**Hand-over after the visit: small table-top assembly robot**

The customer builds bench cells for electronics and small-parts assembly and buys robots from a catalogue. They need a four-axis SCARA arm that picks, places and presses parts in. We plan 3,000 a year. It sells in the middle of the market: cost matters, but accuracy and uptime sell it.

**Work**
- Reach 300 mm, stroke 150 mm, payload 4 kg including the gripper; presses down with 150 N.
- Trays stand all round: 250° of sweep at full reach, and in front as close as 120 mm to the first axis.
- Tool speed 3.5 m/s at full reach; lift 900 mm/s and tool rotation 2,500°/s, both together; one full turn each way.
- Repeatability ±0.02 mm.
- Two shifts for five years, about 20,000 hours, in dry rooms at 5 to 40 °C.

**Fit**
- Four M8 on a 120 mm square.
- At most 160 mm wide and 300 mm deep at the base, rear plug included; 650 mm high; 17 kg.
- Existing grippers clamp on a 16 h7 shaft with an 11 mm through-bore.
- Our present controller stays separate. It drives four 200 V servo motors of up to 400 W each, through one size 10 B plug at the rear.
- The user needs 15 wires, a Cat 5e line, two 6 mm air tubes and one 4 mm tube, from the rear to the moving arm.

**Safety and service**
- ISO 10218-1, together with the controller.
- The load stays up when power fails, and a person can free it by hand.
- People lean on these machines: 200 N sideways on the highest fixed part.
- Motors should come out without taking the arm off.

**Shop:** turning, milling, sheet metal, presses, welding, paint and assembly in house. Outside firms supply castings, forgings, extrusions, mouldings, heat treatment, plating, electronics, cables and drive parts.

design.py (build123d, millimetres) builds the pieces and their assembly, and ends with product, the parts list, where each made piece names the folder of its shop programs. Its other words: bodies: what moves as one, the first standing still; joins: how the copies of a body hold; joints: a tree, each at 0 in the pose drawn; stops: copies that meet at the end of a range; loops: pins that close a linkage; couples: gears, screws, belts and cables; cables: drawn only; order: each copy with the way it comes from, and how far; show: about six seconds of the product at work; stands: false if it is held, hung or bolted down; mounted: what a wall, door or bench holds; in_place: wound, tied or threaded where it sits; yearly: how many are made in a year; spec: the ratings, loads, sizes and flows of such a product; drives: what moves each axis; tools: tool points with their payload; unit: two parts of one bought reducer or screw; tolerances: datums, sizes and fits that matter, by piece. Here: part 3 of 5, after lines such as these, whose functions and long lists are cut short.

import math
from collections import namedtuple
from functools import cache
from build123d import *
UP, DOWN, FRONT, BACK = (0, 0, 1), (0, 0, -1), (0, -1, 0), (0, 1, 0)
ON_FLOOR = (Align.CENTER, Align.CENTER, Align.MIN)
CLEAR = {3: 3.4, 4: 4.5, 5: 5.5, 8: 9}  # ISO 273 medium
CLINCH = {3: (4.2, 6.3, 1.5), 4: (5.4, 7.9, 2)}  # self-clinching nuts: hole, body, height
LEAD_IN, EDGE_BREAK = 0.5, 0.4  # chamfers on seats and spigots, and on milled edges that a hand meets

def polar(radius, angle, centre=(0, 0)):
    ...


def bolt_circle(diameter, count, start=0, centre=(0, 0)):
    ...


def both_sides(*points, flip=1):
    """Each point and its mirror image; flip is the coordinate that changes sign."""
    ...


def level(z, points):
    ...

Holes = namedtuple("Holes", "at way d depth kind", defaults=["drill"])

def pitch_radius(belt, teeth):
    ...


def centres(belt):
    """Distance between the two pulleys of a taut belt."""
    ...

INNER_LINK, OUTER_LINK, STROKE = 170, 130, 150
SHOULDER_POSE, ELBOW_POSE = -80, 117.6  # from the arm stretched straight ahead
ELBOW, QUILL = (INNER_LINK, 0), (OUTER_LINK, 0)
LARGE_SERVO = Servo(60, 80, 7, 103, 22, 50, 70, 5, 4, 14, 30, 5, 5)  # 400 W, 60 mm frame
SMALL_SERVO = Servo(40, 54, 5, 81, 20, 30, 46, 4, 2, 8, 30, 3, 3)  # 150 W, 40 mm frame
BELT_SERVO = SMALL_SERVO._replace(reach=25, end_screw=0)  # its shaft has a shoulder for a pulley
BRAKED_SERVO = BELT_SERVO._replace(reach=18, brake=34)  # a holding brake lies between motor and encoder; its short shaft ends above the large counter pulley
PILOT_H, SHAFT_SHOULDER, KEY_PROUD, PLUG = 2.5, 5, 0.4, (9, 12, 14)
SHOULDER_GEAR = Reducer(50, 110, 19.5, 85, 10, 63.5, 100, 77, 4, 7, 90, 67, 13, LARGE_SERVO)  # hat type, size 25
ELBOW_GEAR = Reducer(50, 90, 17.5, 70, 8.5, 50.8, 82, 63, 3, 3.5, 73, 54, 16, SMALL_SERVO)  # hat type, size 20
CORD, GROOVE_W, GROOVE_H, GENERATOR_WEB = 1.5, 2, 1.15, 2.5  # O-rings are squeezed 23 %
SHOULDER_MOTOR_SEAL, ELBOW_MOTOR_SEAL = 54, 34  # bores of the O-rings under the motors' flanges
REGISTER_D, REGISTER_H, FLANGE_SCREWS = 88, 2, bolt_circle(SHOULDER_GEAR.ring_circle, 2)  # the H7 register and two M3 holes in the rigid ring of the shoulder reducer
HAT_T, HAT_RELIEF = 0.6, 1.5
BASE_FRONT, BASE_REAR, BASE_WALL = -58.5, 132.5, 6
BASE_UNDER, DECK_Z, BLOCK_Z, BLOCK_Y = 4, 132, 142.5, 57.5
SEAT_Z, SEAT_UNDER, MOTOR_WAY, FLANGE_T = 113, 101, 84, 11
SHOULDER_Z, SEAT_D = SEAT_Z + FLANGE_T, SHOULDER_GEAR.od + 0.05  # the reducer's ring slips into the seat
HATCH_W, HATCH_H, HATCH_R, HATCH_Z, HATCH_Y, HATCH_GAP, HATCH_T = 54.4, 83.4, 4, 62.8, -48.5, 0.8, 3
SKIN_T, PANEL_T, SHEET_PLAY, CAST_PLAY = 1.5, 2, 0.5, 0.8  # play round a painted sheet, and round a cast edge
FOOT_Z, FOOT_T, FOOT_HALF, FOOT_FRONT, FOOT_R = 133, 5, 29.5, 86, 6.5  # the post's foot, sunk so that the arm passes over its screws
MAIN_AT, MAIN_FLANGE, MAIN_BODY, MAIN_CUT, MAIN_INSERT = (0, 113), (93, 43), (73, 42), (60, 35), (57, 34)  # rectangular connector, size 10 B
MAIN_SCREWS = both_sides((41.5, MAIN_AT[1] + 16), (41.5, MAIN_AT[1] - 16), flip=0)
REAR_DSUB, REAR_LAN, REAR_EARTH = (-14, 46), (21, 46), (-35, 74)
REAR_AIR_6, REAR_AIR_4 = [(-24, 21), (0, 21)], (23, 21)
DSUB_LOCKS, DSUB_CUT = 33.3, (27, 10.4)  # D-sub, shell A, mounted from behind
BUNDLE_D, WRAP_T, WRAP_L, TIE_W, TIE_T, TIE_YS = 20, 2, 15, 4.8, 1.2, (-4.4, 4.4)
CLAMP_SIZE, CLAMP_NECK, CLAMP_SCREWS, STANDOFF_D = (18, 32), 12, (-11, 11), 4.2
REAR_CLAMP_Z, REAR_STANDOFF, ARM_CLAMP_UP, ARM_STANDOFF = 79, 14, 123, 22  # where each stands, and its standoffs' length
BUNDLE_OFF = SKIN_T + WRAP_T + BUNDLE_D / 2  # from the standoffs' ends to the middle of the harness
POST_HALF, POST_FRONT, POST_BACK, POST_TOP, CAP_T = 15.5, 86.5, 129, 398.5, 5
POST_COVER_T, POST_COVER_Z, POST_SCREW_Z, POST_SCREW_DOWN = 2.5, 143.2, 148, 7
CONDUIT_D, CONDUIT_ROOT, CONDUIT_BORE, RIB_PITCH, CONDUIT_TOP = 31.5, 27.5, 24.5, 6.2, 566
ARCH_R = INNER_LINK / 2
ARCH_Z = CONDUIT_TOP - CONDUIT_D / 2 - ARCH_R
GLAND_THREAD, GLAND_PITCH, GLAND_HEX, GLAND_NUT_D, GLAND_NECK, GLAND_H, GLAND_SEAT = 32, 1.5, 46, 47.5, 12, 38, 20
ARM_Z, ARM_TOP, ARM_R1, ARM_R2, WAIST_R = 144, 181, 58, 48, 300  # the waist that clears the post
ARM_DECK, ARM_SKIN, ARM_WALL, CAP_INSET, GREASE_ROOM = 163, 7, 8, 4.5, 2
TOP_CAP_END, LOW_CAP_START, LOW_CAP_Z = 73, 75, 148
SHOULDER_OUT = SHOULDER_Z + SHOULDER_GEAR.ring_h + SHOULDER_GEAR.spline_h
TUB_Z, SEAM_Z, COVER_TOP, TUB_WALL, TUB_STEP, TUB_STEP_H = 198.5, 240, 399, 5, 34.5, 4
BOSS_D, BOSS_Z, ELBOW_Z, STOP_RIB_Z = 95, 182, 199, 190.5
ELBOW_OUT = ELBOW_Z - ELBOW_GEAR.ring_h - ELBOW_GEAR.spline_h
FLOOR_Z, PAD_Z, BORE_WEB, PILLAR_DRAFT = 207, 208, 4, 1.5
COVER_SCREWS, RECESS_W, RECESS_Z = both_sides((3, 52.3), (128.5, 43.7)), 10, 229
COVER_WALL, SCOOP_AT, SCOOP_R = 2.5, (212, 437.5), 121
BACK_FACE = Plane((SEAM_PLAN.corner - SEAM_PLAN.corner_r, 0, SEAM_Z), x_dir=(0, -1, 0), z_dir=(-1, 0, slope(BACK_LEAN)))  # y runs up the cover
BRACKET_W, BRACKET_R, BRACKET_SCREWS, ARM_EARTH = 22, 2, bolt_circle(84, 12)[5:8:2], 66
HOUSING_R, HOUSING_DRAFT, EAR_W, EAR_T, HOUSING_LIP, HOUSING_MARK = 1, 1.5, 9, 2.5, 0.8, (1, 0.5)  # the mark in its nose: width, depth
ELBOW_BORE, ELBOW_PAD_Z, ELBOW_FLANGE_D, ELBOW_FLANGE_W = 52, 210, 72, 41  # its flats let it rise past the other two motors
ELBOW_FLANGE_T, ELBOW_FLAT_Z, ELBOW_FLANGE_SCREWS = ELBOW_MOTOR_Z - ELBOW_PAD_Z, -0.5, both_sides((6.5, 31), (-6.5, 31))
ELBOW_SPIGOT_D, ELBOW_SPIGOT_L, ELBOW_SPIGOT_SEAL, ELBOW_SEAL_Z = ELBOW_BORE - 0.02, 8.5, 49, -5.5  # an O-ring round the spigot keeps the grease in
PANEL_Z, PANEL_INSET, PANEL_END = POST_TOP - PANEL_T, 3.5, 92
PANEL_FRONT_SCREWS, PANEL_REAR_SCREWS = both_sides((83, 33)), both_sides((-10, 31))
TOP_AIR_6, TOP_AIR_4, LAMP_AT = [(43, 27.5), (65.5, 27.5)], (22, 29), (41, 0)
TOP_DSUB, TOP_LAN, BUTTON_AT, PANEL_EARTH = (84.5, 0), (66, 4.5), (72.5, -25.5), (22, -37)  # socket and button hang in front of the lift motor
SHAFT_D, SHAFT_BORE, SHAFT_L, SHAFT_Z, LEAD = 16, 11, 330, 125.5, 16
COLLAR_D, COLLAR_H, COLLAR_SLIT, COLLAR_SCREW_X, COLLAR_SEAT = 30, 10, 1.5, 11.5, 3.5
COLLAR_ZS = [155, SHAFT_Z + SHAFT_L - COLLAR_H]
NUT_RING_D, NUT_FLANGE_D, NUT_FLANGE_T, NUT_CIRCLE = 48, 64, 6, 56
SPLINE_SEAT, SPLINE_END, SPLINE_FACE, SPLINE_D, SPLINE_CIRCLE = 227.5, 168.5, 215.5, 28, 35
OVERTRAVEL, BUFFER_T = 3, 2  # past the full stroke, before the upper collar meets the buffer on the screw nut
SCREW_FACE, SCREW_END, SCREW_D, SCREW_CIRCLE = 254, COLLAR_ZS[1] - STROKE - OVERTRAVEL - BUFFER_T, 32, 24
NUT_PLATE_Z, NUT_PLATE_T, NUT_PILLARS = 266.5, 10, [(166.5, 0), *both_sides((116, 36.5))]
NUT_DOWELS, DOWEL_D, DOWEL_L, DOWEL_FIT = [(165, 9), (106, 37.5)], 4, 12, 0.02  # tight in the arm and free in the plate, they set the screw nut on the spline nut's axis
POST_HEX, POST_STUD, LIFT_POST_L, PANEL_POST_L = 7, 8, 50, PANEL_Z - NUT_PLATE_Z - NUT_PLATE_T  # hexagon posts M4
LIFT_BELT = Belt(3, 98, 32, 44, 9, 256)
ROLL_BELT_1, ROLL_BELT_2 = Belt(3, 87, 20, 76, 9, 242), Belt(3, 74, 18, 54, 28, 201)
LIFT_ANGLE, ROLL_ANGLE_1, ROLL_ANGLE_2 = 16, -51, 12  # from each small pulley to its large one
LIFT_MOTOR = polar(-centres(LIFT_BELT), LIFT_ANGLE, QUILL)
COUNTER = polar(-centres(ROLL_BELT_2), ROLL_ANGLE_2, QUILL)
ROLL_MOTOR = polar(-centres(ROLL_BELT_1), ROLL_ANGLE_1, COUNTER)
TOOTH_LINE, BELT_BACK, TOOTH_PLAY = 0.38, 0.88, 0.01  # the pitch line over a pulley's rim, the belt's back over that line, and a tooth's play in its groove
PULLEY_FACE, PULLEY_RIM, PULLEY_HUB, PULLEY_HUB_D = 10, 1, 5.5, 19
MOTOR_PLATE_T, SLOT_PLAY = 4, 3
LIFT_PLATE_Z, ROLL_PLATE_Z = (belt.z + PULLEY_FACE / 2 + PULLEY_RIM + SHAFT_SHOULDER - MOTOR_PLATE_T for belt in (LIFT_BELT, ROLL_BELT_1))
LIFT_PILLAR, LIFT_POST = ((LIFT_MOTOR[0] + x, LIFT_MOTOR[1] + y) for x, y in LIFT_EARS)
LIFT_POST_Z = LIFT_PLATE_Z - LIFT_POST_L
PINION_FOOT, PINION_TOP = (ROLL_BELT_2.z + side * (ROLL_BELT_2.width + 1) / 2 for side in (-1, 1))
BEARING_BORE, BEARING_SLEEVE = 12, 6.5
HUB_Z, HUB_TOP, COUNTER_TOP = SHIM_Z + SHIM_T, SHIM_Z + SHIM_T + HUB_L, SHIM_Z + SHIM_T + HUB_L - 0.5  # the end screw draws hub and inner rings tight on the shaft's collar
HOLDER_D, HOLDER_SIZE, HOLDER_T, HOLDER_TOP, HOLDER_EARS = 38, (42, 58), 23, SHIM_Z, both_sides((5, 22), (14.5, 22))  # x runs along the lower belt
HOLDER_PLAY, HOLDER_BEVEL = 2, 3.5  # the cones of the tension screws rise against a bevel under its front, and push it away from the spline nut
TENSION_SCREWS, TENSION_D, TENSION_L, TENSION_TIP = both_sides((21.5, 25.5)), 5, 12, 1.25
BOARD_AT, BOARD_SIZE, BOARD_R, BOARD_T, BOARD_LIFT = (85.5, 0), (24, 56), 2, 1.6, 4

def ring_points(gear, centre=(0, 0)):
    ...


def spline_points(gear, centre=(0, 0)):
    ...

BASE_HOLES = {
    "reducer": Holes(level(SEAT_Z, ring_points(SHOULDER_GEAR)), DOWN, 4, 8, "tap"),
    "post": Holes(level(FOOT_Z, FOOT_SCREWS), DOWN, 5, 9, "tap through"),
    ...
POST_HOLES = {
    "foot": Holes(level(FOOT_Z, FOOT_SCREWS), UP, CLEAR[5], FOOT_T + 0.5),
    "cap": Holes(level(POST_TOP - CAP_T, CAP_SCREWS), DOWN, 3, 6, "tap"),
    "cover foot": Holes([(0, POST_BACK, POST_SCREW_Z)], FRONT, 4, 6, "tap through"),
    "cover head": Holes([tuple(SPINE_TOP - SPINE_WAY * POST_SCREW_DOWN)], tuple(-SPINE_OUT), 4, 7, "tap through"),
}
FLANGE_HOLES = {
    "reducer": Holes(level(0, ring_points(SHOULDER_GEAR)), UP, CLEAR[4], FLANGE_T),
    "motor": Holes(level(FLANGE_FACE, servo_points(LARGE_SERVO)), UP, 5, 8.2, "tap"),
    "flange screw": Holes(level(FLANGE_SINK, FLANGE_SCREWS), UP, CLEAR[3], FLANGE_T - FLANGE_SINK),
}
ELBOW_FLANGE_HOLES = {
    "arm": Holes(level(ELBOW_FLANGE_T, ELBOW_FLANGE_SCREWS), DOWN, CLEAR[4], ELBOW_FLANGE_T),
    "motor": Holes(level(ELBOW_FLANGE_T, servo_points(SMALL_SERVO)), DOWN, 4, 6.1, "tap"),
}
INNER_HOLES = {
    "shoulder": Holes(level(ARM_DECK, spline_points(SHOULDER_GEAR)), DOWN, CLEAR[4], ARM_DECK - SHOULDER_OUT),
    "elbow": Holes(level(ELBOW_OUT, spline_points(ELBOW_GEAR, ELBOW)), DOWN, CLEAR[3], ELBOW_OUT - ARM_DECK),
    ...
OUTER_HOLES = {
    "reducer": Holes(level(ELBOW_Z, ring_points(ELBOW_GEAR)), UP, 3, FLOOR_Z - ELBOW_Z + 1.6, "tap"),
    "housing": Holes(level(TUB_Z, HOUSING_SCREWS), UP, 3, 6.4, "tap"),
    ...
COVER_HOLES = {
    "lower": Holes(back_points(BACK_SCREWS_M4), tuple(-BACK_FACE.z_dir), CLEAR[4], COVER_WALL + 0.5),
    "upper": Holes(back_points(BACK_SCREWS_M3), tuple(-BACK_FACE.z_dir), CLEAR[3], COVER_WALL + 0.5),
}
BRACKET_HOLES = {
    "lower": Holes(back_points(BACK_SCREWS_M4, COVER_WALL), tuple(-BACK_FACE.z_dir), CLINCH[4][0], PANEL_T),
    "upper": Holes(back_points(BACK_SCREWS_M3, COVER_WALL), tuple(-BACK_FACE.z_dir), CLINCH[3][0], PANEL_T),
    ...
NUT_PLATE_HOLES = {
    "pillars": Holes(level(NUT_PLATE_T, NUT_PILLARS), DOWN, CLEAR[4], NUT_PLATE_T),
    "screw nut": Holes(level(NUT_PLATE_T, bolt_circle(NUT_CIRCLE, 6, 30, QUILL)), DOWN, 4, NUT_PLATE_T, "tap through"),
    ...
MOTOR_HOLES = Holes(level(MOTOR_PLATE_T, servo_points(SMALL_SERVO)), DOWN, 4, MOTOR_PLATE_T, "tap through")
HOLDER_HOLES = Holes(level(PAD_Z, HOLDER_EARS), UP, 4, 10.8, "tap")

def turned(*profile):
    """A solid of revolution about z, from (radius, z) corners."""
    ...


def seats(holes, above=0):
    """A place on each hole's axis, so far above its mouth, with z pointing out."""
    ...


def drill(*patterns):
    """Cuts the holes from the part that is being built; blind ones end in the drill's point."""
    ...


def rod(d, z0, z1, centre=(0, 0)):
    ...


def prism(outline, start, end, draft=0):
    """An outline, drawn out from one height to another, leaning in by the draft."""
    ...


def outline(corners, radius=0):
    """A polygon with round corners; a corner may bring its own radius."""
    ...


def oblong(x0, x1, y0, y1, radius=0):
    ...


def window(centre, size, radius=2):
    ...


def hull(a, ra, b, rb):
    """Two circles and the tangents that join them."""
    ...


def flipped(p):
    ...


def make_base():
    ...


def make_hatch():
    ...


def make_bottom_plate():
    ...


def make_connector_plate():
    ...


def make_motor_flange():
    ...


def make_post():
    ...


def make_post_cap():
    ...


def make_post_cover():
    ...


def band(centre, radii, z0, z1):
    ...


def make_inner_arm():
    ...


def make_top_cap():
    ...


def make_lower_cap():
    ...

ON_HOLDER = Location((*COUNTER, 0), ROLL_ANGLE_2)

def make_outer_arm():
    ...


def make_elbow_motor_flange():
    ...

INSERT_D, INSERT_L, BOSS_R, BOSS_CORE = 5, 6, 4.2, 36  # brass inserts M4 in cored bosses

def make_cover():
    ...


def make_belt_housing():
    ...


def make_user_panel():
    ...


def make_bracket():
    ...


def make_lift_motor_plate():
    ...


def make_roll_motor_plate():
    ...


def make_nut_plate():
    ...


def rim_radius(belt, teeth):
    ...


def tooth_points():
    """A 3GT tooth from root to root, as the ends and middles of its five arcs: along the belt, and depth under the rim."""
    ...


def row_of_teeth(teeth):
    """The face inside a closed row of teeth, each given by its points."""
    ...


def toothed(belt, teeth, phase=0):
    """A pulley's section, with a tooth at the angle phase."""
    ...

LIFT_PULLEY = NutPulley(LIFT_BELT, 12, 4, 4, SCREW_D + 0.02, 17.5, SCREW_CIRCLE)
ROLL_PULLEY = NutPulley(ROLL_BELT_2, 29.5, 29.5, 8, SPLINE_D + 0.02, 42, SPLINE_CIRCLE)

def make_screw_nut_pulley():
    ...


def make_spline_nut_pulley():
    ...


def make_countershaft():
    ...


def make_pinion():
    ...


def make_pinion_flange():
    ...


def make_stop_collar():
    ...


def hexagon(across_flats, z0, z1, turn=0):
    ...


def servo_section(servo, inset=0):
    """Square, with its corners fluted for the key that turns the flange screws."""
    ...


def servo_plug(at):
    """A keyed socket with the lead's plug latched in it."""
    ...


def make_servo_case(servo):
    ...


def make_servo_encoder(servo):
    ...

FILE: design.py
@cache
def make_servo_rotor(servo):
    """With its key, and a thread in its end for a wave generator or a shoulder for a pulley."""
    r, rear = servo.shaft / 2, DISC_Z if servo.brake else -49.5
    with BuildPart() as rotor:
        add(turned((0, rear), (r, rear), (r, servo.reach - 0.4), (r - 0.4, servo.reach), (0, servo.reach)))
        add(rod(servo.square * 0.55, -45, -12))  # magnets
        add(prism(oblong(r - 1, r + KEY_PROUD * servo.key, -servo.key / 2, servo.key / 2), servo.reach - 12, servo.reach - 1))
        if servo.end_screw:
            add(rod(servo.end_screw, servo.reach - 11, servo.reach), mode=Mode.SUBTRACT)
        else:
            add(rod(servo.shaft + 2, PILOT_H + 0.2, SHAFT_SHOULDER))
    return rotor.part


BRAKE_FACE, DISC_D, DISC_T = BRAKED_SERVO.encoder - BRAKED_SERVO.length, 32, 4
DISC_Z = BRAKE_FACE - 3 - DISC_T
BRAKE_PLUG_AT = Vector(BRAKED_SERVO.square / 2 + 2, 0, BRAKE_FACE - BRAKED_SERVO.brake / 2)  # half sunk in the housing


def make_brake_body():
    """The lift motor's holding brake, in the motor's coordinates: housing, armature and coil, with its plug on the far side."""
    with BuildPart() as body:
        add([prism(servo_section(BRAKED_SERVO), BRAKE_FACE - BRAKED_SERVO.brake, BRAKE_FACE), *(Rot(0, 0, 180) * part for part in servo_plug(BRAKE_PLUG_AT))])
        add([rod(BRAKED_SERVO.shaft + 1, DISC_Z, BRAKE_FACE), rod(DISC_D + 1, DISC_Z - 0.1, DISC_Z + DISC_T + 0.1)], mode=Mode.SUBTRACT)
    return body.part


def make_brake_rotor():
    with BuildPart() as rotor:
        add(rod(DISC_D, DISC_Z, DISC_Z + DISC_T))
        add(rod(BRAKED_SERVO.shaft, DISC_Z, DISC_Z + DISC_T), mode=Mode.SUBTRACT)
    return rotor.part


def race(r, z, size=3):
    """A row of rollers or balls in section, as a vee in a ring's wall."""
    return [(r, z - size), (r - size, z), (r, z + size)]


def seal_groove(bore, face, way):
    middle = (bore + CORD) / 2
    return band((0, 0), (middle - GROOVE_W / 2, middle + GROOVE_W / 2), face, face + way * GROOVE_H)


BRIM_THREADS = Holes(level(0, FLANGE_SCREWS), UP, 3, 6.5)


def make_flexspline(gear):
    """The hat-shaped flexspline, its thin diaphragm and its rigid ring, with the outer ring of the crossed roller bearing; the rigid ring's face is z = 0."""
    r, cup, inner, c = gear.od / 2, gear.pitch_d / 2, gear.spline_d / 2 + 0.05, LEAD_IN
    top, back = gear.ring_h + gear.spline_h - 0.5, REGISTER_H + HAT_T
    with BuildPart() as ring:
        add(turned((cup - HAT_T, REGISTER_H), (inner, REGISTER_H), (inner, 0), (r - c, 0), (r, c), (r, gear.ring_h - c), (r - c, gear.ring_h), (inner, gear.ring_h), *race(inner, gear.ring_h / 2)[::-1],
                   (inner, back), (cup, back), (cup, top), (cup - HAT_T, top)))
        with Locations(*level(gear.ring_h, ring_points(gear))):
            CounterBoreHole(CLEAR[gear.screw] / 2, (1.5 * gear.screw + 1.5) / 2, gear.sink)
        add(seal_groove(gear.brim_seal, 0, 1), mode=Mode.SUBTRACT)
        if gear is SHOULDER_GEAR:
            add(rod(REGISTER_D, 0, REGISTER_H), mode=Mode.SUBTRACT)
            drill(BRIM_THREADS)
    return ring.part


def spline_threads(gear):
    return Holes(level(gear.ring_h + gear.spline_h, spline_points(gear)), DOWN, gear.screw, 8)


def make_circular_spline(gear):
    """The circular spline on the bearing's inner ring: the output."""
    r, teeth, top, c = gear.spline_d / 2 - 0.01, gear.pitch_d / 2 + 0.1, gear.ring_h + gear.spline_h, LEAD_IN
    with BuildPart() as ring:
        add(turned((teeth + 1.5, 3.5), (r, 3.5), *race(r, gear.ring_h / 2), (r, top - c), (r - c, top), (teeth, top), (teeth, gear.ring_h), (teeth + 1.5, gear.ring_h)))
        drill(spline_threads(gear))
        add(seal_groove(gear.spline_seal, top, -1), mode=Mode.SUBTRACT)
    return ring.part


def shaft_tip(gear):
    return gear.servo.reach - gear.gap


def make_wave_generator(gear):
    servo, tip, top = gear.servo, shaft_tip(gear), gear.ring_h + gear.spline_h - 0.5
    r, hub, bore, hole, head = gear.pitch_d / 2 - 0.7, servo.shaft, servo.shaft / 2, CLEAR[servo.end_screw] / 2, servo.end_screw + 0.5
    with BuildPart() as generator:
        add(turned((bore + LEAD_IN, tip - 13), (hub, tip - 13), (hub, gear.ring_h + 0.5), (r, gear.ring_h + 0.5), (r, top), (head, top), (head, tip + GENERATOR_WEB),
                   (hole, tip + GENERATOR_WEB), (hole, tip), (bore, tip), (bore, tip - 13 + LEAD_IN)))
        add(prism(oblong(0, bore + 0.45 * servo.key, -servo.key / 2 - 0.01, servo.key / 2 + 0.01), tip - 13, tip), mode=Mode.SUBTRACT)
    return generator.part


def make_o_ring(bore):
    with BuildPart() as ring:
        Torus((bore + CORD) / 2, CORD / 2)
    return ring.part


# ================================================================ bought: ball screw spline, belts, pulleys, bearings
BALL_TRACKS, TRACK_R, TRACK_AT = [68, 112, 248, 292], 1.1, 8.4  # tracks and lead groove are round in section
TOOL_FLAT, DIMPLE_Z = (SHAFT_Z + 10, SHAFT_Z + 20), SHAFT_Z + 15  # tool end: 16 h7 with a flat and a conical dimple


def make_shaft():
    r, bore, start = SHAFT_D / 2, SHAFT_BORE / 2, COLLAR_ZS[0] + COLLAR_H + 2
    with BuildPart() as shaft:
        add(turned((bore, SHAFT_Z), (r - 0.5, SHAFT_Z), (r, SHAFT_Z + 0.5), (r, SHAFT_Z + SHAFT_L - 0.5), (r - 0.5, SHAFT_Z + SHAFT_L), (bore, SHAFT_Z + SHAFT_L)))
        add([rod(2 * TRACK_R, SHAFT_Z - 1, SHAFT_Z + SHAFT_L + 1, polar(TRACK_AT, a)) for a in BALL_TRACKS], mode=Mode.SUBTRACT)
        add(prism(oblong(r - 1, r + 1, -r, r), *TOOL_FLAT), mode=Mode.SUBTRACT)
        add(Location((0, -r, DIMPLE_Z), (90, 0, 0)) * turned((0, -1.5), (2, 0.5), (0, 0.5)), mode=Mode.SUBTRACT)
        path = Wire([Edge.make_helix(LEAD, LEAD, r + 0.35)])
        groove = Solid.sweep(Face(Wire.make_circle(1.3, Plane(path @ 0, z_dir=path % 0))), path, is_frenet=True)
        turns = [Location((0, 0, start + k * LEAD), (0, 0, 160)) * groove for k in range(int((SHAFT_Z + SHAFT_L - start) / LEAD))]
        add(turns[::2], mode=Mode.SUBTRACT)
        add(turns[1::2], mode=Mode.SUBTRACT)
    return shaft.part


NUT_RACE_R, NUT_VEE = 21, 1.2


def make_nut_ring(seat, low):
    """Flanged outer ring of a nut's two-row bearing."""
    r, top = NUT_RING_D / 2 - 0.005, seat + NUT_FLANGE_T
    with BuildPart() as ring:
        add(turned((NUT_RACE_R, low), (r - LEAD_IN, low), (r, low + LEAD_IN), (r, seat), (NUT_FLANGE_D / 2, seat), (NUT_FLANGE_D / 2, top), (NUT_RACE_R, top),
                   *race(NUT_RACE_R, top - 4, NUT_VEE)[::-1], *race(NUT_RACE_R, low + 4, NUT_VEE)[::-1]))
        drill(Holes(level(top, bolt_circle(NUT_CIRCLE, 6, 30)), DOWN, CLEAR[4], NUT_FLANGE_T))
    return ring.part


SPLINE_RING, SCREW_RING = (SPLINE_SEAT, SPLINE_FACE + 1), (NUT_PLATE_Z + NUT_PLATE_T, SCREW_FACE + 10)  # seat and lower end


def nut_races(seat, low):
    r = NUT_RACE_R - 0.05
    return [(r, low - 1), *race(r, low + 4, NUT_VEE), *race(r, seat + NUT_FLANGE_T - 4, NUT_VEE), (r, seat + NUT_FLANGE_T + 0.5)]


def small_turn(belt, angle):
    """Where the small pulley has a tooth: the belt has one of its own at that pulley's far side."""
    return angle + 180 + 180 / belt.small


def large_turn(belt, angle):
    return (angle + (belt.teeth + 1) % 2 * 180 / belt.large) % (360 / belt.large)


ROLL_PULLEY_TURN, LIFT_PULLEY_TURN = large_turn(ROLL_BELT_2, ROLL_ANGLE_2), large_turn(LIFT_BELT, LIFT_ANGLE)
PINION_TURN, COUNTER_TURN = small_turn(ROLL_BELT_2, ROLL_ANGLE_2), large_turn(ROLL_BELT_1, ROLL_ANGLE_1)
SPLINE_NUT_THREADS = Holes(level(SPLINE_FACE, bolt_circle(SPLINE_CIRCLE, 6, ROLL_PULLEY_TURN)), UP, 3, 5.5)
SCREW_NUT_THREADS = Holes(level(SCREW_FACE, bolt_circle(SCREW_CIRCLE, 6, LIFT_PULLEY_TURN)), UP, 3, 7.5)


def make_spline_nut():
    bore, r, races = SHAFT_D / 2 + 0.03, SPLINE_D / 2, nut_races(*SPLINE_RING)
    top = races[-1][1]
    with BuildPart() as nut:
        add(turned((bore, SPLINE_END), (r - LEAD_IN, SPLINE_END), (r, SPLINE_END + LEAD_IN), (r, SPLINE_FACE), *races, (bore, top)))
        add([rod(2 * TRACK_R - 0.06, SPLINE_END + 5, top - 2, polar(TRACK_AT, a)) for a in BALL_TRACKS])  # rows of balls
        drill(SPLINE_NUT_THREADS)
    return nut.part


def make_screw_nut():
    bore, r, races = SHAFT_D / 2 + 0.03, SCREW_D / 2, nut_races(*SCREW_RING)
    with BuildPart() as nut:
        add(turned((bore, SCREW_FACE), (r - LEAD_IN, SCREW_FACE), (r, SCREW_FACE + LEAD_IN), (r, races[0][1]), *races, (r, races[-1][1]), (r, SCREW_END - 1), (r - 1, SCREW_END), (bore, SCREW_END)))
        drill(SCREW_NUT_THREADS)
    return nut.part


def make_belt(belt):
    """Round its small pulley at the origin and its large one on x."""
    r1, r2, span, p = pitch_radius(belt, belt.small), pitch_radius(belt, belt.large), centres(belt), belt.pitch
    a = math.asin((r2 - r1) / span)
    wrap, run, length = r1 * (math.pi / 2 - a), span * math.cos(a), belt.teeth * p

    def point(s, h):
        """s along the pitch line from the far side of the small pulley, h outside it."""
        s %= length
        if s > length / 2:
            x, y = point(length - s, h)
            return x, -y
        if s < wrap:
            return polar(r1 + h, 180 - math.degrees(s / r1))
        if s < wrap + run:
            return polar(s - wrap, math.degrees(a), polar(r1 + h, 90 + math.degrees(a)))
        return polar(r2 + h, math.degrees((length / 2 - s) / r2), (span, 0))

    def tooth(s):
        """It keeps its width where the belt bends."""
        along = min(s, length - s)
        bend = 1 / r1 if along < wrap else 1 / r2 if along > wrap + run else 0
        return [point(s + (u - math.copysign(TOOTH_PLAY / 2, u) if u else 0) / (1 - bend * (TOOTH_LINE + depth)), TOOTH_PLAY - TOOTH_LINE - depth) for u, depth in tooth_points()[::-1]]

    top1, top2 = Vector(*point(wrap, BELT_BACK)), Vector(*point(wrap + run, BELT_BACK))
    with BuildPart() as loop:
        with BuildSketch(Plane.XY.offset(-belt.width / 2)):
            with BuildLine():
                Line(top1, top2)
                ThreePointArc(top2, (span + r2 + BELT_BACK, 0), flipped(top2))
                Line(flipped(top2), flipped(top1))
                ThreePointArc(flipped(top1), (-r1 - BELT_BACK, 0), top1)
            make_face()
            add(row_of_teeth([tooth(k * p) for k in range(belt.teeth)[::-1]]), mode=Mode.SUBTRACT)
        extrude(amount=belt.width, dir=UP)
    return loop.part


SET_SCREW_D, SET_SCREW_L = 4, 4
SET_SCREW_Z = {ROLL_BELT_1: PULLEY_FACE / 2 + PULLEY_RIM + 2.3, LIFT_BELT: 0}  # in the hub; between the flanges of the lift's pulley, which has no hub


def pulley_threads(belt):
    r = PULLEY_HUB_D / 2 if SET_SCREW_Z[belt] else rim_radius(belt, belt.small)
    return [Holes([(*polar(r, a), SET_SCREW_Z[belt])], (*polar(-1, a), 0), SET_SCREW_D, r - 3) for a in (0, 90)]


def make_pulley(belt, angle):
    """A motor's pulley, flanged and keyed, in the motor's sense: its hub is toward the shaft's end, and the belt's middle is z = 0."""
    half, flange, bore, key = PULLEY_FACE / 2, 2 * rim_radius(belt, belt.small) + 3.4, BELT_SERVO.shaft, BELT_SERVO.key
    with BuildPart() as pulley:
        add(prism(toothed(belt, belt.small, -small_turn(belt, angle)), -half, half))
        add([rod(flange, -half - PULLEY_RIM, -half), rod(flange, half, half + PULLEY_RIM)])
        if SET_SCREW_Z[belt]:
            add(rod(PULLEY_HUB_D, half + PULLEY_RIM, half + PULLEY_RIM + PULLEY_HUB))
        add([rod(bore, -20, 20), prism(oblong(0, bore / 2 + 1.4, -key / 2, key / 2), -20, 20)], mode=Mode.SUBTRACT)
        drill(*pulley_threads(belt))
    return pulley.part


@cache
def make_sleeve(outside, bore, length):
    with BuildPart() as sleeve:
        Cylinder(outside / 2, length, align=ON_FLOOR)
        Hole(bore / 2)
    return sleeve.part


def make_bearing_inner_ring(bearing):
    bore, r, w = BEARING_BORE / 2, bearing.inner, bearing.width
    with BuildPart() as ring:
        add(turned((bore, 0), (r, 0), *race(r, w / 2, 1.2), (r, w), (bore, w)))
    return ring.part


def make_bearing_outer_ring(bearing):
    """With its balls and shields."""
    bore, lip, r, w = bearing.inner + 0.05, bearing.lip, bearing.od / 2, bearing.width
    with BuildPart() as ring:
        add(turned((lip, 0), (r, 0), (r, w), (lip, w), (lip, w - 0.3), (bore, w - 0.3), *race(bore, w / 2, 1.2)[::-1], (bore, 0.3), (lip, 0.3)))
    return ring.part


def make_insert():
    with BuildPart() as insert:
        add(rod(INSERT_D, -INSERT_L, 0))
        Hole(2)
    return insert.part


@cache
def make_clinch_nut(d):
    shank, body, height = CLINCH[d]
    with BuildPart() as nut:
        add(turned((d / 2, -0.9), (shank / 2, -0.9), (shank / 2, 0), (body / 2, 0), (body / 2, height), (d / 2, height)))
    return nut.part


def make_clinch_stud():
    with BuildPart() as stud:
        add(turned((0, 0), (2, 0), (2, 9.5), (1.5, 10), (0, 10)))
    return stud.part


def make_dowel():
    r, c = DOWEL_D / 2, 0.4
    with BuildPart() as dowel:
        add(turned((0, 0), (r - c, 0), (r, c), (r, DOWEL_L - c), (r - c, DOWEL_L), (0, DOWEL_L)))
    return dowel.part


def post_threads(length):
    return Holes([(0, 0, length)], DOWN, 4, 10)


def make_hexagon_post(length):
    with BuildPart() as post:
        add([hexagon(POST_HEX, 0, length), rod(4, -POST_STUD, 0)])
        drill(post_threads(length))
    return post.part


def make_circlip(outside, bore, thickness, gap):
    with BuildPart() as clip:
        add(make_sleeve(outside, bore, thickness))
        add(prism(oblong(0, outside, -gap / 2, gap / 2), 0, thickness), mode=Mode.SUBTRACT)
    return clip.part


# ================================================================ bought: conduit, glands, connectors; the panel's face is z = 0
def make_conduit():  # ribs with straight flanks and a plain bore
    foot, r = POST_TOP + GLAND_SEAT, CONDUIT_ROOT / 2
    with BuildPart() as conduit:
        with BuildLine(Plane.XZ) as arch:
            Line((0, foot), (0, ARCH_Z))
            ThreePointArc((0, ARCH_Z), (ARCH_R, ARCH_Z + ARCH_R), (INNER_LINK, ARCH_Z))
            Line((INNER_LINK, ARCH_Z), (INNER_LINK, foot))
        path = Wire(arch.line.edges())
        count = round(path.length / RIB_PITCH)
        rib = [(0.12, r), (0.24, CONDUIT_D / 2), (0.76, CONDUIT_D / 2), (0.88, r)]  # share of a pitch, radius
        rings = [(0, r), *(((k + share) / count, radius) for k in range(count) for share, radius in rib), (1, r)]
        add(Solid.make_loft([Wire.make_circle(radius, Plane(path @ t, x_dir=BACK, z_dir=path % t)) for t, radius in rings], ruled=True))
        with BuildSketch(Plane.XY.offset(foot)):
            Circle(CONDUIT_BORE / 2)
        sweep(path=path, mode=Mode.SUBTRACT)
    return conduit.part


def make_gland_body():
    r, bore = GLAND_THREAD / 2, CONDUIT_BORE / 2
    with BuildPart() as gland:
        add(turned((bore, -10), (r - 0.8, -10), (r, -9.2), (r, 0), (20.5, 0), (20.5, 8), (19.5, 8.5), (19.5, GLAND_NECK - 0.05), (17, GLAND_NECK - 0.05), *race(17, GLAND_NECK + 3.5, 1.5), (17, GLAND_SEAT - 1.5), (bore, GLAND_SEAT - 1.5)))
        add(hexagon(GLAND_HEX, 0, 5, 30) & turned((r, 0), (26, 0), (26, 4), (23, 5), (r, 5)))
    return gland.part


def make_gland_swivel():
    r, socket = GLAND_NUT_D / 2, CONDUIT_D / 2
    with BuildPart() as swivel:
        add(turned((17.05, GLAND_NECK), (r - 0.7, GLAND_NECK), (r, GLAND_NECK + 0.7), (r, GLAND_H - 4.5), (r - 1.5, GLAND_H - 2), (r - 4.5, GLAND_H), (socket + LEAD_IN, GLAND_H), (socket, GLAND_H - LEAD_IN),
                   (socket, GLAND_SEAT + 7.3), (socket - 0.5, GLAND_SEAT + 5.6), (socket - 0.5, GLAND_SEAT + 5), (socket, GLAND_SEAT + 5),  # catches behind the first rib
                   (socket, GLAND_SEAT), (CONDUIT_BORE / 2, GLAND_SEAT), (CONDUIT_BORE / 2, GLAND_SEAT - 1.4), (17.05, GLAND_SEAT - 1.4), *race(17.05, GLAND_NECK + 3.5, 1.5)[::-1]))
        add([rod(7, GLAND_NECK + 2, GLAND_H, at) for at in bolt_circle(GLAND_NUT_D + 4.6, 12, 5)], mode=Mode.SUBTRACT)  # flutes
    return swivel.part


@cache
def make_lock_nut(thread, across_flats, height):
    with BuildPart() as nut:
        add(hexagon(across_flats, 0, height))
        Hole(thread / 2)
    return nut.part


UNION_DEPTH, LAMP_DEPTH, DSUB_DEPTH, MAIN_DEPTH = 9.5, 14, 9, 4.5
BUTTON_THREAD, BUTTON_BLOCK, BUTTON_DEPTH, BUTTON_TAGS = 12, 18, 23, both_sides((0, 2.5))  # behind the panel's face: its thread, its switch block, and its solder tags
LAN_THREAD, LAN_BLOCK, LAN_DEPTH, LAN_CAVITY = 16, 30, 38, 12  # likewise: its thread, its terminals, the grip of its lead, and the room for the user's plug


def make_air_union(tube):
    """Push-in bulkhead union, M14 x 1 for 6 mm tube and M12 x 1 for 4 mm."""
    r, top, bore = tube / 2 + 4, 13.5 + tube / 2, tube / 2 + 0.05
    with BuildPart() as union:
        add(turned((bore, -UNION_DEPTH), (r - 2, -UNION_DEPTH), (r - 2, -7.5), (r, -7.5), (r, top - 3), (r - 0.7, top - 2.3), (r - 2.8, top - 2.3), (r - 2.8, top - 1.3), (r - 1.7, top - 1.3), (r - 1.7, top), (bore, top)))
        add(hexagon(2 * r + 2.5, -PANEL_T - 4, -PANEL_T).cut(rod(2 * bore, -10, 0)))
    return union.part


def make_lamp():
    with BuildPart() as lamp:
        with BuildSketch(Plane.XZ):
            with BuildLine():
                Polyline((0, 14), (0, -LAMP_DEPTH), (8, -LAMP_DEPTH), (8, 0), (13, 0), (13, 1))
                RadiusArc((13, 1), (0, 14), -13)
            make_face()
        revolve(axis=Axis.Z)
    return lamp.part


def make_button():
    with BuildPart() as button:
        add(turned((0, -BUTTON_BLOCK), (5, -BUTTON_BLOCK), (5, -BUTTON_THREAD), (6, -BUTTON_THREAD), (6, 0), (7, 0), (7, 1), (6.2, 1.6), (4.3, 1.6), (4.3, 0.8), (4, 0.8), (4, 1.8), (0, 1.8)))
        add([prism(window(at, (2.2, 0.5), 0), -BUTTON_DEPTH, -BUTTON_BLOCK) for at in BUTTON_TAGS])
    return button.part


def make_lan_socket():
    with BuildPart() as socket:
        add(turned((0, -LAN_DEPTH), (4, -LAN_DEPTH), (4.5, -LAN_BLOCK), (8.5, -LAN_BLOCK), (8.5, -LAN_THREAD), (10, -LAN_THREAD), (10, 0), (12, 0), (12, 1.5), (11.3, 2.2), (0, 2.2)))
        add(prism(outline([(-5.9, -3), (-3, -3), (-3, -6), (3, -6), (3, -3), (5.9, -3), (5.9, 4), (-5.9, 4)]), -LAN_CAVITY, 3), mode=Mode.SUBTRACT)  # RJ45
    return socket.part


DSUB_THREADS = Holes(level(-PANEL_T, both_sides((DSUB_LOCKS / 2, 0), flip=0)), DOWN, 3, 4.5)


def make_dsub_socket():
    with BuildPart() as socket:
        add([prism(window((0, 0), (39.1, 12.5), 1), -PANEL_T - 0.8, -PANEL_T), prism(window((0, 0), (26.4, 9.4)), -DSUB_DEPTH, -PANEL_T),
             prism(outline([(-11.3, -3.95), (11.3, -3.95), (12.7, 3.95), (-12.7, 3.95)], 2.2), -PANEL_T, 6 - PANEL_T), *(rod(5.4, -PANEL_T - DSUB_THREADS.depth, -PANEL_T, at[:2]) for at in DSUB_THREADS.at)])
        add([rod(1.2, 0, 5, ((k - (n - 1) / 2) * 2.74, y)) for n, y in ((8, 1.42), (7, -1.42)) for k in range(n)], mode=Mode.SUBTRACT)
        drill(DSUB_THREADS)
    return socket.part


def make_screw_lock():
    with BuildPart() as lock:
        add([hexagon(4.8, 0, 4.5), rod(3, -6, 0)])
        add(rod(2.8, 0.8, 4.5), mode=Mode.SUBTRACT)
    return lock.part


LUG_T, LUG_REACH, WASHER_T, NUT_H, JUMPER_TURN = 0.8, 16, 0.5, 3.2, 55


def make_earth_lug():
    with BuildPart() as lug:
        add([rod(8, 0, LUG_T), prism(oblong(-2, 2, 0, 9), 0, LUG_T), Location((0, 8, 2), (-90, 0, 0)) * rod(4, 0, LUG_REACH - 8)])
        add(rod(4.3, 0, LUG_T), mode=Mode.SUBTRACT)
    return lug.part


def tie_plan(grow=0):
    """Round the wrapped harness, and round the neck of the plate under it."""
    r, x, y = BUNDLE_D / 2 + WRAP_T + grow, CLAMP_NECK / 2, 0.5 - BUNDLE_OFF
    return (hull((0, 0), r, (x, y), 0.5 + grow) + hull((0, 0), r, (-x, y), 0.5 + grow) + oblong(-x, x, y - 0.5 - grow, 0)).face()


def make_cable_tie():
    r = BUNDLE_D / 2 + WRAP_T
    with BuildPart() as tie:
        add([prism(tie_plan(TIE_T), -TIE_W / 2, TIE_W / 2), prism(oblong(-3, 3, r + 0.5, r + 5, 0.5), -TIE_W / 2 - 1, TIE_W / 2 + 1)])
        add(prism(tie_plan(), -TIE_W, TIE_W), mode=Mode.SUBTRACT)
    return tie.part


MAIN_FACE, LEVER_Z = 20, 12


def make_main_socket():
    with BuildPart() as socket:
        add([prism(window((0, 0), MAIN_FLANGE, 4), 0, 4), prism(window((0, 0), MAIN_BODY, 6), 4, MAIN_FACE), prism(window((0, 0), MAIN_INSERT), -MAIN_DEPTH, 0)])
        add([Location((0, 0, LEVER_Z), (side * 90, 0, 0)) * rod(6, 0, 26) for side in (1, -1)])  # pins of the lever
        add([prism(window((0, 0), (64, 34), 3), 8, MAIN_FACE), *(rod(CLEAR[4], 0, 4, (x, z - MAIN_AT[1])) for x, z in MAIN_SCREWS)], mode=Mode.SUBTRACT)
    return socket.part


def make_main_plug():
    """The hood of the controller's cable, with its lever closed."""
    arm = outline([(-7, LEVER_Z - 6, 0), (7, LEVER_Z - 6, 0), (43, MAIN_FACE + 2), (43, 40), (-7, 36)], 3)
    with BuildPart() as plug:
        hood = prism(window((0, 0), MAIN_BODY, 6), MAIN_FACE, 62)
        add([hood.fillet(4, hood.edges().group_by(Axis.Z)[-1]), prism(window((0, 0), (63.6, 33.6), 3), 8, MAIN_FACE), hexagon(30, 62, 68), rod(26, 68, 78)])
        add([Plane.XZ * prism(arm, side * 22.5, side * 27) for side in (1, -1)])
        add([prism(oblong(39.5, 43, -27, 27), MAIN_FACE + 4, 37), *(Location((0, 0, 30), (side * 90, 0, 0)) * rod(7, 20, 28) for side in (1, -1))])
        jaw = outline([(-3.4, LEVER_Z - 7), (3.4, LEVER_Z - 7), (2.6, LEVER_Z - 2.2), (3.05, LEVER_Z - 1), (3.05, LEVER_Z + 3.1), (-3.05, LEVER_Z + 3.1), (-3.05, LEVER_Z - 1), (-2.6, LEVER_Z - 2.2)])
        add([Plane.XZ * prism(jaw, side * 22, side * 28) for side in (1, -1)], mode=Mode.SUBTRACT)  # latches over the socket's pins
    return plug.part


# ================================================================ bought: screws
HEADS = {"ISO4762": {3: (5.5, 3, 2.5), 4: (7, 4, 3), 5: (8.5, 5, 4), 8: (13, 8, 6)}, "ISO7380": {3: (5.7, 1.65, 2), 4: (7.6, 2.2, 2.5)}, "ISO10642": {3: (6.72, 1.86, 2)}, "ISO4026": {4: (4, 0, 2)},
         "ISO4027": {5: (5, 0, 2.5)}}  # across, high, key


@cache
def make_screw(standard, d, length):
    head, h, key = HEADS[standard][d]
    r, big, c = d / 2, head / 2, (d - TENSION_TIP) / 2 if standard == "ISO4027" else 0.12 * d
    top = {"ISO4762": [(r, 0), (big, 0), (big, 0.9 * h), (big - 0.1 * h, h)], "ISO7380": [(r, 0), (big, 0), (big, 0.15 * h), (0.8 * big, 0.62 * h), (0.45 * big, h)],
           "ISO10642": [(r, -h), (big, 0)], "ISO4026": [(r, 0)], "ISO4027": [(r, 0)]}[standard]
    crown = top[-1][1]
    with BuildPart() as screw:
        add(turned((0, -length), (r - c, -length), (r, c - length), *top, (0, crown)))
        add(hexagon(key, crown - max(0.55 * h, 1.1), crown), mode=Mode.SUBTRACT)
    return screw.part


# ================================================================ where everything stands
BASE = Location()
INNER = Rot(0, 0, SHOULDER_POSE - 90)
OUTER = INNER * Pos(*ELBOW) * Rot(0, 0, ELBOW_POSE)
FLIP = Rot(180, 0, 0)
AT_QUILL, AT_COUNTER = OUTER * Pos(*QUILL), OUTER * Pos(*COUNTER)
AT_LIFT, AT_ROLL = OUTER * Pos(*LIFT_MOTOR), OUTER * Pos(*ROLL_MOTOR)
SHOULDER_UNIT = Pos(0, 0, SHOULDER_Z)
SHOULDER_INPUT = SHOULDER_UNIT * Rot(0, 0, 90)
SHOULDER_SERVO = SHOULDER_INPUT * Pos(0, 0, -SHOULDER_GEAR.gap)
SHOULDER_OUTPUT = INNER * SHOULDER_UNIT
ELBOW_UNIT = OUTER * Pos(0, 0, ELBOW_Z) * FLIP
ELBOW_INPUT = ELBOW_UNIT * Rot(0, 0, 180)
ELBOW_SERVO = ELBOW_INPUT * Pos(0, 0, -ELBOW_GEAR.gap)
ELBOW_FLANGE = OUTER * Pos(0, 0, ELBOW_PAD_Z)
ELBOW_OUTPUT = INNER * Pos(*ELBOW, ELBOW_Z) * FLIP
LIFT_INPUT, ROLL_INPUT = AT_LIFT * Pos(0, 0, LIFT_PLATE_Z + MOTOR_PLATE_T) * FLIP, AT_ROLL * Pos(0, 0, ROLL_PLATE_Z + MOTOR_PLATE_T) * FLIP
LIFT_SERVO, ROLL_SERVO = LIFT_INPUT * Rot(0, 0, 180), ROLL_INPUT * Rot(0, 0, 180)  # plugs toward the harness
LIFT_WHEEL, ROLL_WHEEL = AT_LIFT * Pos(0, 0, LIFT_BELT.z) * FLIP, AT_ROLL * Pos(0, 0, ROLL_BELT_1.z) * FLIP
COUNTERSHAFT, HOLDER = AT_COUNTER * Rot(0, 0, COUNTER_TURN), OUTER * ON_HOLDER
NUT_PLATE, PANEL = OUTER * Pos(0, 0, NUT_PLATE_Z), OUTER * Pos(0, 0, POST_TOP)
COLLARS = [AT_QUILL * Pos(0, 0, z) for z in COLLAR_ZS]
TOP_DSUB_PLACE = PANEL * Pos(*TOP_DSUB) * Rot(0, 0, 90)


def on_rear(at):
    """A place on the outside of the connector plate."""
    return Plane((at[0], BASE_REAR + PANEL_T, at[1]), x_dir=(1, 0, 0), z_dir=BACK).location


def on_bracket(height):
    """A place on the back of the bracket, with z pointing into the arm."""
    return OUTER * BACK_FACE.location * Location((0, height, -COVER_WALL), (0, 180, 0))


def placed(frame, holes, above=0):
    return [frame * seat for seat in seats(holes, above)]


def from_behind(frame, holes, beyond):
    """For screws that go in from the far end of the holes."""
    return [place * FLIP for place in placed(frame, holes, -beyond)]


def set_screws(wheel, belt):
    """One on the key, one at right angles. They hold the pulley against the shaft's shoulder; the key carries the torque."""
    r = SMALL_SERVO.shaft / 2
    return [wheel * Rot(0, 0, a) * Location((tip + SET_SCREW_L, 0, SET_SCREW_Z[belt]), (0, 90, 0)) for a, tip in ((0, r + KEY_PROUD * BELT_SERVO.key), (90, r))]


def under(places, height):
    return [place * Pos(0, 0, -PANEL_T - height) for place in places]


AIR_6 = [PANEL * Pos(*at) for at in TOP_AIR_6] + [on_rear(at) for at in REAR_AIR_6]
AIR_4 = [PANEL * Pos(*TOP_AIR_4), on_rear(REAR_AIR_4)]
LANS, DSUBS = [PANEL * Pos(*TOP_LAN) * Rot(0, 0, 90), on_rear(REAR_LAN)], [TOP_DSUB_PLACE, on_rear(REAR_DSUB)]
EARTH_STUDS = [on_rear(REAR_EARTH) * Pos(0, 0, -PANEL_T) * FLIP, on_bracket(ARM_EARTH) * Pos(0, 0, PANEL_T), PANEL * Pos(*PANEL_EARTH, -PANEL_T) * FLIP * Rot(0, 0, 90)]
EARTH_LUGS = [stud * Pos(0, 0, WASHER_T) for stud in EARTH_STUDS] + [EARTH_STUDS[1] * Location((0, 0, WASHER_T + LUG_T), JUMPER_TURN)]  # the last is the jumper's, from the panel
EARTH_NUTS = [lug * Pos(0, 0, LUG_T) for lug in (EARTH_LUGS[0], EARTH_LUGS[3], EARTH_LUGS[2])]
CLAMP_FEET = [on_rear((0, REAR_CLAMP_Z)) * FLIP, on_bracket(ARM_CLAMP_UP)]  # y runs up along the harness
CLAMPS = [foot * Pos(0, 0, length) for foot, length in zip(CLAMP_FEET, (REAR_STANDOFF, ARM_STANDOFF))]
BUNDLES = [clamp * Location((0, 0, BUNDLE_OFF), (90, 0, 0)) for clamp in CLAMPS]  # z runs down along the harness
LARGE_CLINCH = [on_rear(at) * Pos(0, 0, -PANEL_T) * FLIP for at in MAIN_SCREWS] + from_behind(OUTER, BRACKET_HOLES["lower"], PANEL_T) + from_behind(OUTER, BRACKET_HOLES["panel"], PANEL_T)
GLANDS = [Pos(0, 0, POST_TOP), PANEL * Rot(0, 0, 30)]
CAP, BUTTON_HEAD = "ISO4762", "ISO7380"
HOLDER_WASHER_T, END_WASHER_T = 0.8, 1.5
TENSION_Z = PAD_Z + HOLDER_BEVEL + TENSION_SCREWS[0][0] - HOLDER_SIZE[0] / 2 - TENSION_TIP / 2 - TENSION_L  # with its cone on the bevel

# Cap screws are class 12.9, zinc flake coated. Those in the reducers, pulleys and collars, and the stop screws, are set with medium threadlocker.
SCREWS = {  # standard, thread, length, places
    "Shoulder motor screw": (CAP, 5, 14, placed(Pos(0, 0, SEAT_Z), FLANGE_HOLES["motor"], LARGE_SERVO.flange)),
    "Motor flange screw": (CAP, 3, 12, placed(Pos(0, 0, SEAT_Z), FLANGE_HOLES["flange screw"])),
    "Shoulder generator screw": (CAP, 5, 12, [SHOULDER_INPUT * Pos(0, 0, shaft_tip(SHOULDER_GEAR) + GENERATOR_WEB)]),
    "Shoulder ring screw": (CAP, 4, 30, placed(BASE, BASE_HOLES["reducer"], FLANGE_T + SHOULDER_GEAR.ring_h - SHOULDER_GEAR.sink)),
    "Shoulder spline screw": (CAP, 4, 16, placed(INNER, INNER_HOLES["shoulder"])),
    "Hatch screw": (CAP, 4, 10, placed(BASE, BASE_HOLES["hatch"], HATCH_T)),
    "Bottom plate screw": (BUTTON_HEAD, 4, 8, placed(BASE, BASE_HOLES["bottom plate"], SKIN_T)),
    "Connector plate screw": (BUTTON_HEAD, 4, 8, placed(BASE, BASE_HOLES["connector plate"], PANEL_T)),
    "Main socket screw": (CAP, 4, 8, [on_rear(at) * Pos(0, 0, 4) for at in MAIN_SCREWS]),
    "Earth screw": (BUTTON_HEAD, 4, 10, [on_rear(REAR_EARTH)]),
    "Post screw": (CAP, 5, 12, placed(BASE, BASE_HOLES["post"], FOOT_T)),
    "Post cap screw": ("ISO10642", 3, 10, placed(BASE, POST_HOLES["cap"], CAP_T - 0.09)),
    "Post cover screw": (CAP, 4, 8, placed(BASE, POST_HOLES["cover foot"], POST_COVER_T) + placed(BASE, POST_HOLES["cover head"], POST_COVER_T)),
    "Top cap screw": (BUTTON_HEAD, 4, 8, placed(INNER, INNER_HOLES["top cap"], SKIN_T)),
    "Lower cap screw": (BUTTON_HEAD, 4, 8, placed(INNER, INNER_HOLES["lower cap"], SKIN_T)),
    "Shoulder stop screw": (CAP, 8, 10, placed(INNER, INNER_HOLES["shoulder stop"])),
    "Elbow stop screw": (CAP, 8, 10, placed(INNER, INNER_HOLES["elbow stops"])),
    "Elbow spline screw": (CAP, 3, 16, from_behind(INNER, INNER_HOLES["elbow"], ELBOW_OUT - ARM_DECK)),
    "Elbow ring screw": (CAP, 3, 20, placed(OUTER, OUTER_HOLES["reducer"], ELBOW_GEAR.ring_h - ELBOW_GEAR.sink)),
    "Elbow motor screw": (CAP, 4, 10, placed(ELBOW_FLANGE, ELBOW_FLANGE_HOLES["motor"], SMALL_SERVO.flange)),
    "Elbow flange screw": (CAP, 4, 10, placed(OUTER, OUTER_HOLES["elbow flange"], ELBOW_FLANGE_T)),
    "Elbow generator screw": (CAP, 3, 10, [ELBOW_INPUT * Pos(0, 0, shaft_tip(ELBOW_GEAR) + GENERATOR_WEB)]),
    "Striker screw": (CAP, 8, 10, placed(OUTER, OUTER_HOLES["stop"])),
    "Spline ring screw": (BUTTON_HEAD, 4, 12, placed(OUTER, OUTER_HOLES["spline nut"], NUT_FLANGE_T)),
    "Spline pulley screw": (CAP, 3, 12, placed(AT_QUILL, SPLINE_NUT_THREADS, ROLL_PULLEY.web)),
    "Screw ring screw": (CAP, 4, 14, placed(NUT_PLATE, NUT_PLATE_HOLES["screw nut"], NUT_FLANGE_T)),
    "Screw pulley screw": (CAP, 3, 10, placed(AT_QUILL, SCREW_NUT_THREADS, LIFT_PULLEY.web)),
    "Nut plate screw": (CAP, 4, 16, placed(OUTER, OUTER_HOLES["nut plate"], NUT_PLATE_T)),
    "Collar screw": (CAP, 3, 10, [place * Location((COLLAR_SCREW_X, COLLAR_SEAT, COLLAR_H / 2), (-90, 0, 0)) for place in COLLARS]),
    "Holder screw": (CAP, 4, 20, placed(HOLDER, HOLDER_HOLES, PAD_Z - TUB_Z + HOLDER_WASHER_T)),
    "Tension screw": ("ISO4027", TENSION_D, TENSION_L, placed(OUTER, OUTER_HOLES["tension"], TUB_Z - TENSION_Z)),
    "Countershaft screw": (BUTTON_HEAD, 4, 10, [COUNTERSHAFT * Pos(0, 0, HUB_TOP + END_WASHER_T)]),
    "Lift motor screw": (CAP, 4, 10, placed(AT_LIFT * Pos(0, 0, LIFT_PLATE_Z), MOTOR_HOLES, SMALL_SERVO.flange)),
    "Roll motor screw": (CAP, 4, 10, placed(AT_ROLL * Pos(0, 0, ROLL_PLATE_Z), MOTOR_HOLES, SMALL_SERVO.flange)),
    "Lift plate screw": (CAP, 4, 12, [OUTER * Pos(*at, LIFT_PLATE_Z + MOTOR_PLATE_T) for at in (LIFT_PILLAR, LIFT_POST)]),
    "Roll plate screw": (CAP, 4, 12, placed(OUTER, OUTER_HOLES["roll plate"], MOTOR_PLATE_T)),
    "Set screw": ("ISO4026", SET_SCREW_D, SET_SCREW_L, set_screws(LIFT_WHEEL, LIFT_BELT) + set_screws(ROLL_WHEEL, ROLL_BELT_1)),
    "Board screw": (CAP, 3, 12, placed(NUT_PLATE, NUT_PLATE_HOLES["board"], BOARD_LIFT + BOARD_T)),
    "Bracket screw": (CAP, 4, 10, placed(OUTER, OUTER_HOLES["bracket"], PANEL_T)),
    "Cover screw": (BUTTON_HEAD, 4, 16, [OUTER * Pos(*at, RECESS_Z) * FLIP for at in COVER_SCREWS]),
    "Cover back screw": (CAP, 4, 8, placed(OUTER, COVER_HOLES["lower"])),
    "Cover upper screw": (BUTTON_HEAD, 3, 6, placed(OUTER, COVER_HOLES["upper"])),
    "Housing screw": (BUTTON_HEAD, 3, 8, placed(OUTER, OUTER_HOLES["housing"], EAR_T)),
    "Panel screw": (CAP, 4, 8, [PANEL * Pos(*at) for at in PANEL_FRONT_SCREWS + PANEL_REAR_SCREWS]),
    "Harness plate screw": (BUTTON_HEAD, 3, 6, [clamp * Pos(0, y, SKIN_T) for clamp in CLAMPS for y in CLAMP_SCREWS]),
}


def screws(name):
    standard, d, length, places = SCREWS[name]
    return [place * make_screw(standard, d, length) for place in places]


def at_each(places, piece):
    return [place * piece for place in places]


if __name__ == "__main__":
    SEAL_Z = GROOVE_H / 2
    assembly = Compound(children=[
        make_base(),  # Base-1
        make_hatch(),  # Hatch-1
        Pos(0, 0, BASE_UNDER) * make_bottom_plate(),  # Bottom plate-1
        Plane.XZ.offset(-BASE_REAR - PANEL_T).location * make_connector_plate(),  # Connector plate-1
        on_rear(MAIN_AT) * make_main_socket(),  # Main socket-1
        on_rear(MAIN_AT) * make_main_plug(),  # Main plug-1
        make_post(),  # Post-1
        Pos(0, 0, POST_TOP - CAP_T) * make_post_cap(),  # Post cap-1
        make_post_cover(),  # Post cover-1
        Pos(0, 0, SEAT_Z) * make_motor_flange(),  # Motor flange-1
        SHOULDER_SERVO * Pos(0, 0, SEAL_Z) * make_o_ring(SHOULDER_MOTOR_SEAL),  # Shoulder motor seal-1
        SHOULDER_SERVO * make_servo_case(LARGE_SERVO),  # Shoulder motor-1
        SHOULDER_SERVO * make_servo_encoder(LARGE_SERVO),  # Shoulder encoder-1
        SHOULDER_SERVO * make_servo_rotor(LARGE_SERVO),  # Shoulder rotor-1
        SHOULDER_UNIT * make_flexspline(SHOULDER_GEAR),  # Shoulder flexspline-1
        SHOULDER_OUTPUT * make_circular_spline(SHOULDER_GEAR),  # Shoulder circular spline-1
        SHOULDER_INPUT * make_wave_generator(SHOULDER_GEAR),  # Shoulder wave generator-1
        SHOULDER_UNIT * Pos(0, 0, SEAL_Z) * make_o_ring(SHOULDER_GEAR.brim_seal),  # Shoulder brim seal-1
        Pos(0, 0, SHOULDER_OUT - SEAL_Z) * make_o_ring(SHOULDER_GEAR.spline_seal),  # Shoulder spline seal-1
        INNER * make_inner_arm(),  # Inner arm-1
        INNER * Pos(0, 0, ARM_TOP - SKIN_T) * make_top_cap(),  # Top cap-1
        INNER * Pos(0, 0, LOW_CAP_Z - SKIN_T) * make_lower_cap(),  # Lower cap-1
        ELBOW_UNIT * make_flexspline(ELBOW_GEAR),  # Elbow flexspline-1
        ELBOW_OUTPUT * make_circular_spline(ELBOW_GEAR),  # Elbow circular spline-1
        ELBOW_INPUT * make_wave_generator(ELBOW_GEAR),  # Elbow wave generator-1
        ELBOW_UNIT * Pos(0, 0, SEAL_Z) * make_o_ring(ELBOW_GEAR.brim_seal),  # Elbow brim seal-1
        OUTER * Pos(0, 0, ELBOW_OUT + SEAL_Z) * make_o_ring(ELBOW_GEAR.spline_seal),  # Elbow spline seal-1
        ELBOW_FLANGE * make_elbow_motor_flange(),  # Elbow motor flange-1
        ELBOW_FLANGE * Pos(0, 0, ELBOW_SEAL_Z) * make_o_ring(ELBOW_SPIGOT_SEAL),  # Elbow flange seal-1
        ELBOW_SERVO * Pos(0, 0, SEAL_Z) * make_o_ring(ELBOW_MOTOR_SEAL),  # Elbow motor seal-1
        ELBOW_SERVO * make_servo_case(SMALL_SERVO),  # Elbow motor-1
        ELBOW_SERVO * make_servo_encoder(SMALL_SERVO),  # Elbow encoder-1
        ELBOW_SERVO * make_servo_rotor(SMALL_SERVO),  # Elbow rotor-1
        OUTER * make_outer_arm(),  # Outer arm-1
        OUTER * make_cover(),  # Cover-1
        OUTER * make_belt_housing(),  # Belt housing-1
        OUTER * make_bracket(),  # Bracket-1
        OUTER * Pos(0, 0, PANEL_Z) * make_user_panel(),  # User panel-1
        *at_each([OUTER * Pos(*at, SEAM_Z) * FLIP for at in COVER_SCREWS], make_insert()),  # Insert
        *at_each(placed(NUT_PLATE, NUT_PLATE_HOLES["post"]), make_hexagon_post(PANEL_POST_L)),  # Panel post
        AT_QUILL * make_shaft(),  # Shaft-1
        AT_QUILL * make_screw_nut(),  # Screw nut-1
        AT_QUILL * make_nut_ring(*SCREW_RING),  # Screw nut ring-1
        AT_QUILL * Pos(0, 0, SCREW_END) * make_sleeve(COLLAR_D, SHAFT_D + 1, BUFFER_T),  # Stroke buffer-1
        AT_QUILL * make_spline_nut(),  # Spline nut-1
        AT_QUILL * make_nut_ring(*SPLINE_RING),  # Spline nut ring-1
        *at_each(COLLARS, make_stop_collar()),  # Stop collar
        NUT_PLATE * make_nut_plate(),  # Nut plate-1
        *at_each(placed(OUTER, OUTER_HOLES["dowel"], -DOWEL_L / 2), make_dowel()),  # Nut plate dowel
        AT_QUILL * Location((0, 0, SCREW_FACE - LIFT_PULLEY.face), LIFT_PULLEY_TURN) * make_screw_nut_pulley(),  # Screw nut pulley-1
        AT_QUILL * Location((0, 0, SPLINE_FACE - ROLL_PULLEY.face), ROLL_PULLEY_TURN) * make_spline_nut_pulley(),  # Spline nut pulley-1
        OUTER * Pos(*LIFT_POST, LIFT_POST_Z) * make_hexagon_post(LIFT_POST_L),  # Lift plate post-1
        AT_LIFT * Pos(0, 0, LIFT_PLATE_Z) * make_lift_motor_plate(),  # Lift motor plate-1
        LIFT_SERVO * make_servo_case(BRAKED_SERVO),  # Lift motor-1
        LIFT_SERVO * make_servo_encoder(BRAKED_SERVO),  # Lift encoder-1
        LIFT_INPUT * make_servo_rotor(BRAKED_SERVO),  # Lift rotor-1
        LIFT_SERVO * make_brake_body(),  # Brake-1
        LIFT_INPUT * make_brake_rotor(),  # Brake disc-1
        LIFT_WHEEL * make_pulley(LIFT_BELT, LIFT_ANGLE),  # Lift motor pulley-1
        AT_LIFT * Location((0, 0, LIFT_BELT.z), LIFT_ANGLE) * make_belt(LIFT_BELT),  # Lift belt-1
        AT_ROLL * Pos(0, 0, ROLL_PLATE_Z) * make_roll_motor_plate(),  # Roll motor plate-1
        ROLL_SERVO * make_servo_case(BELT_SERVO),  # Roll motor-1
        ROLL_SERVO * make_servo_encoder(BELT_SERVO),  # Roll encoder-1
        ROLL_INPUT * make_servo_rotor(BELT_SERVO),  # Roll rotor-1
        ROLL_WHEEL * make_pulley(ROLL_BELT_1, ROLL_ANGLE_1),  # Roll motor pulley-1
        AT_ROLL * Location((0, 0, ROLL_BELT_1.z), ROLL_ANGLE_1) * make_belt(ROLL_BELT_1),  # Upper roll belt-1
        HOLDER * Pos(0, 0, ROLL_BELT_2.z) * make_belt(ROLL_BELT_2),  # Lower roll belt-1
        COUNTERSHAFT * make_countershaft(),  # Countershaft-1
        COUNTERSHAFT * Pos(0, 0, PINION_FOOT) * make_pinion_flange(),  # Pinion flange-1
        AT_COUNTER * Rot(0, 0, PINION_TURN) * make_pinion(),  # Pinion-1
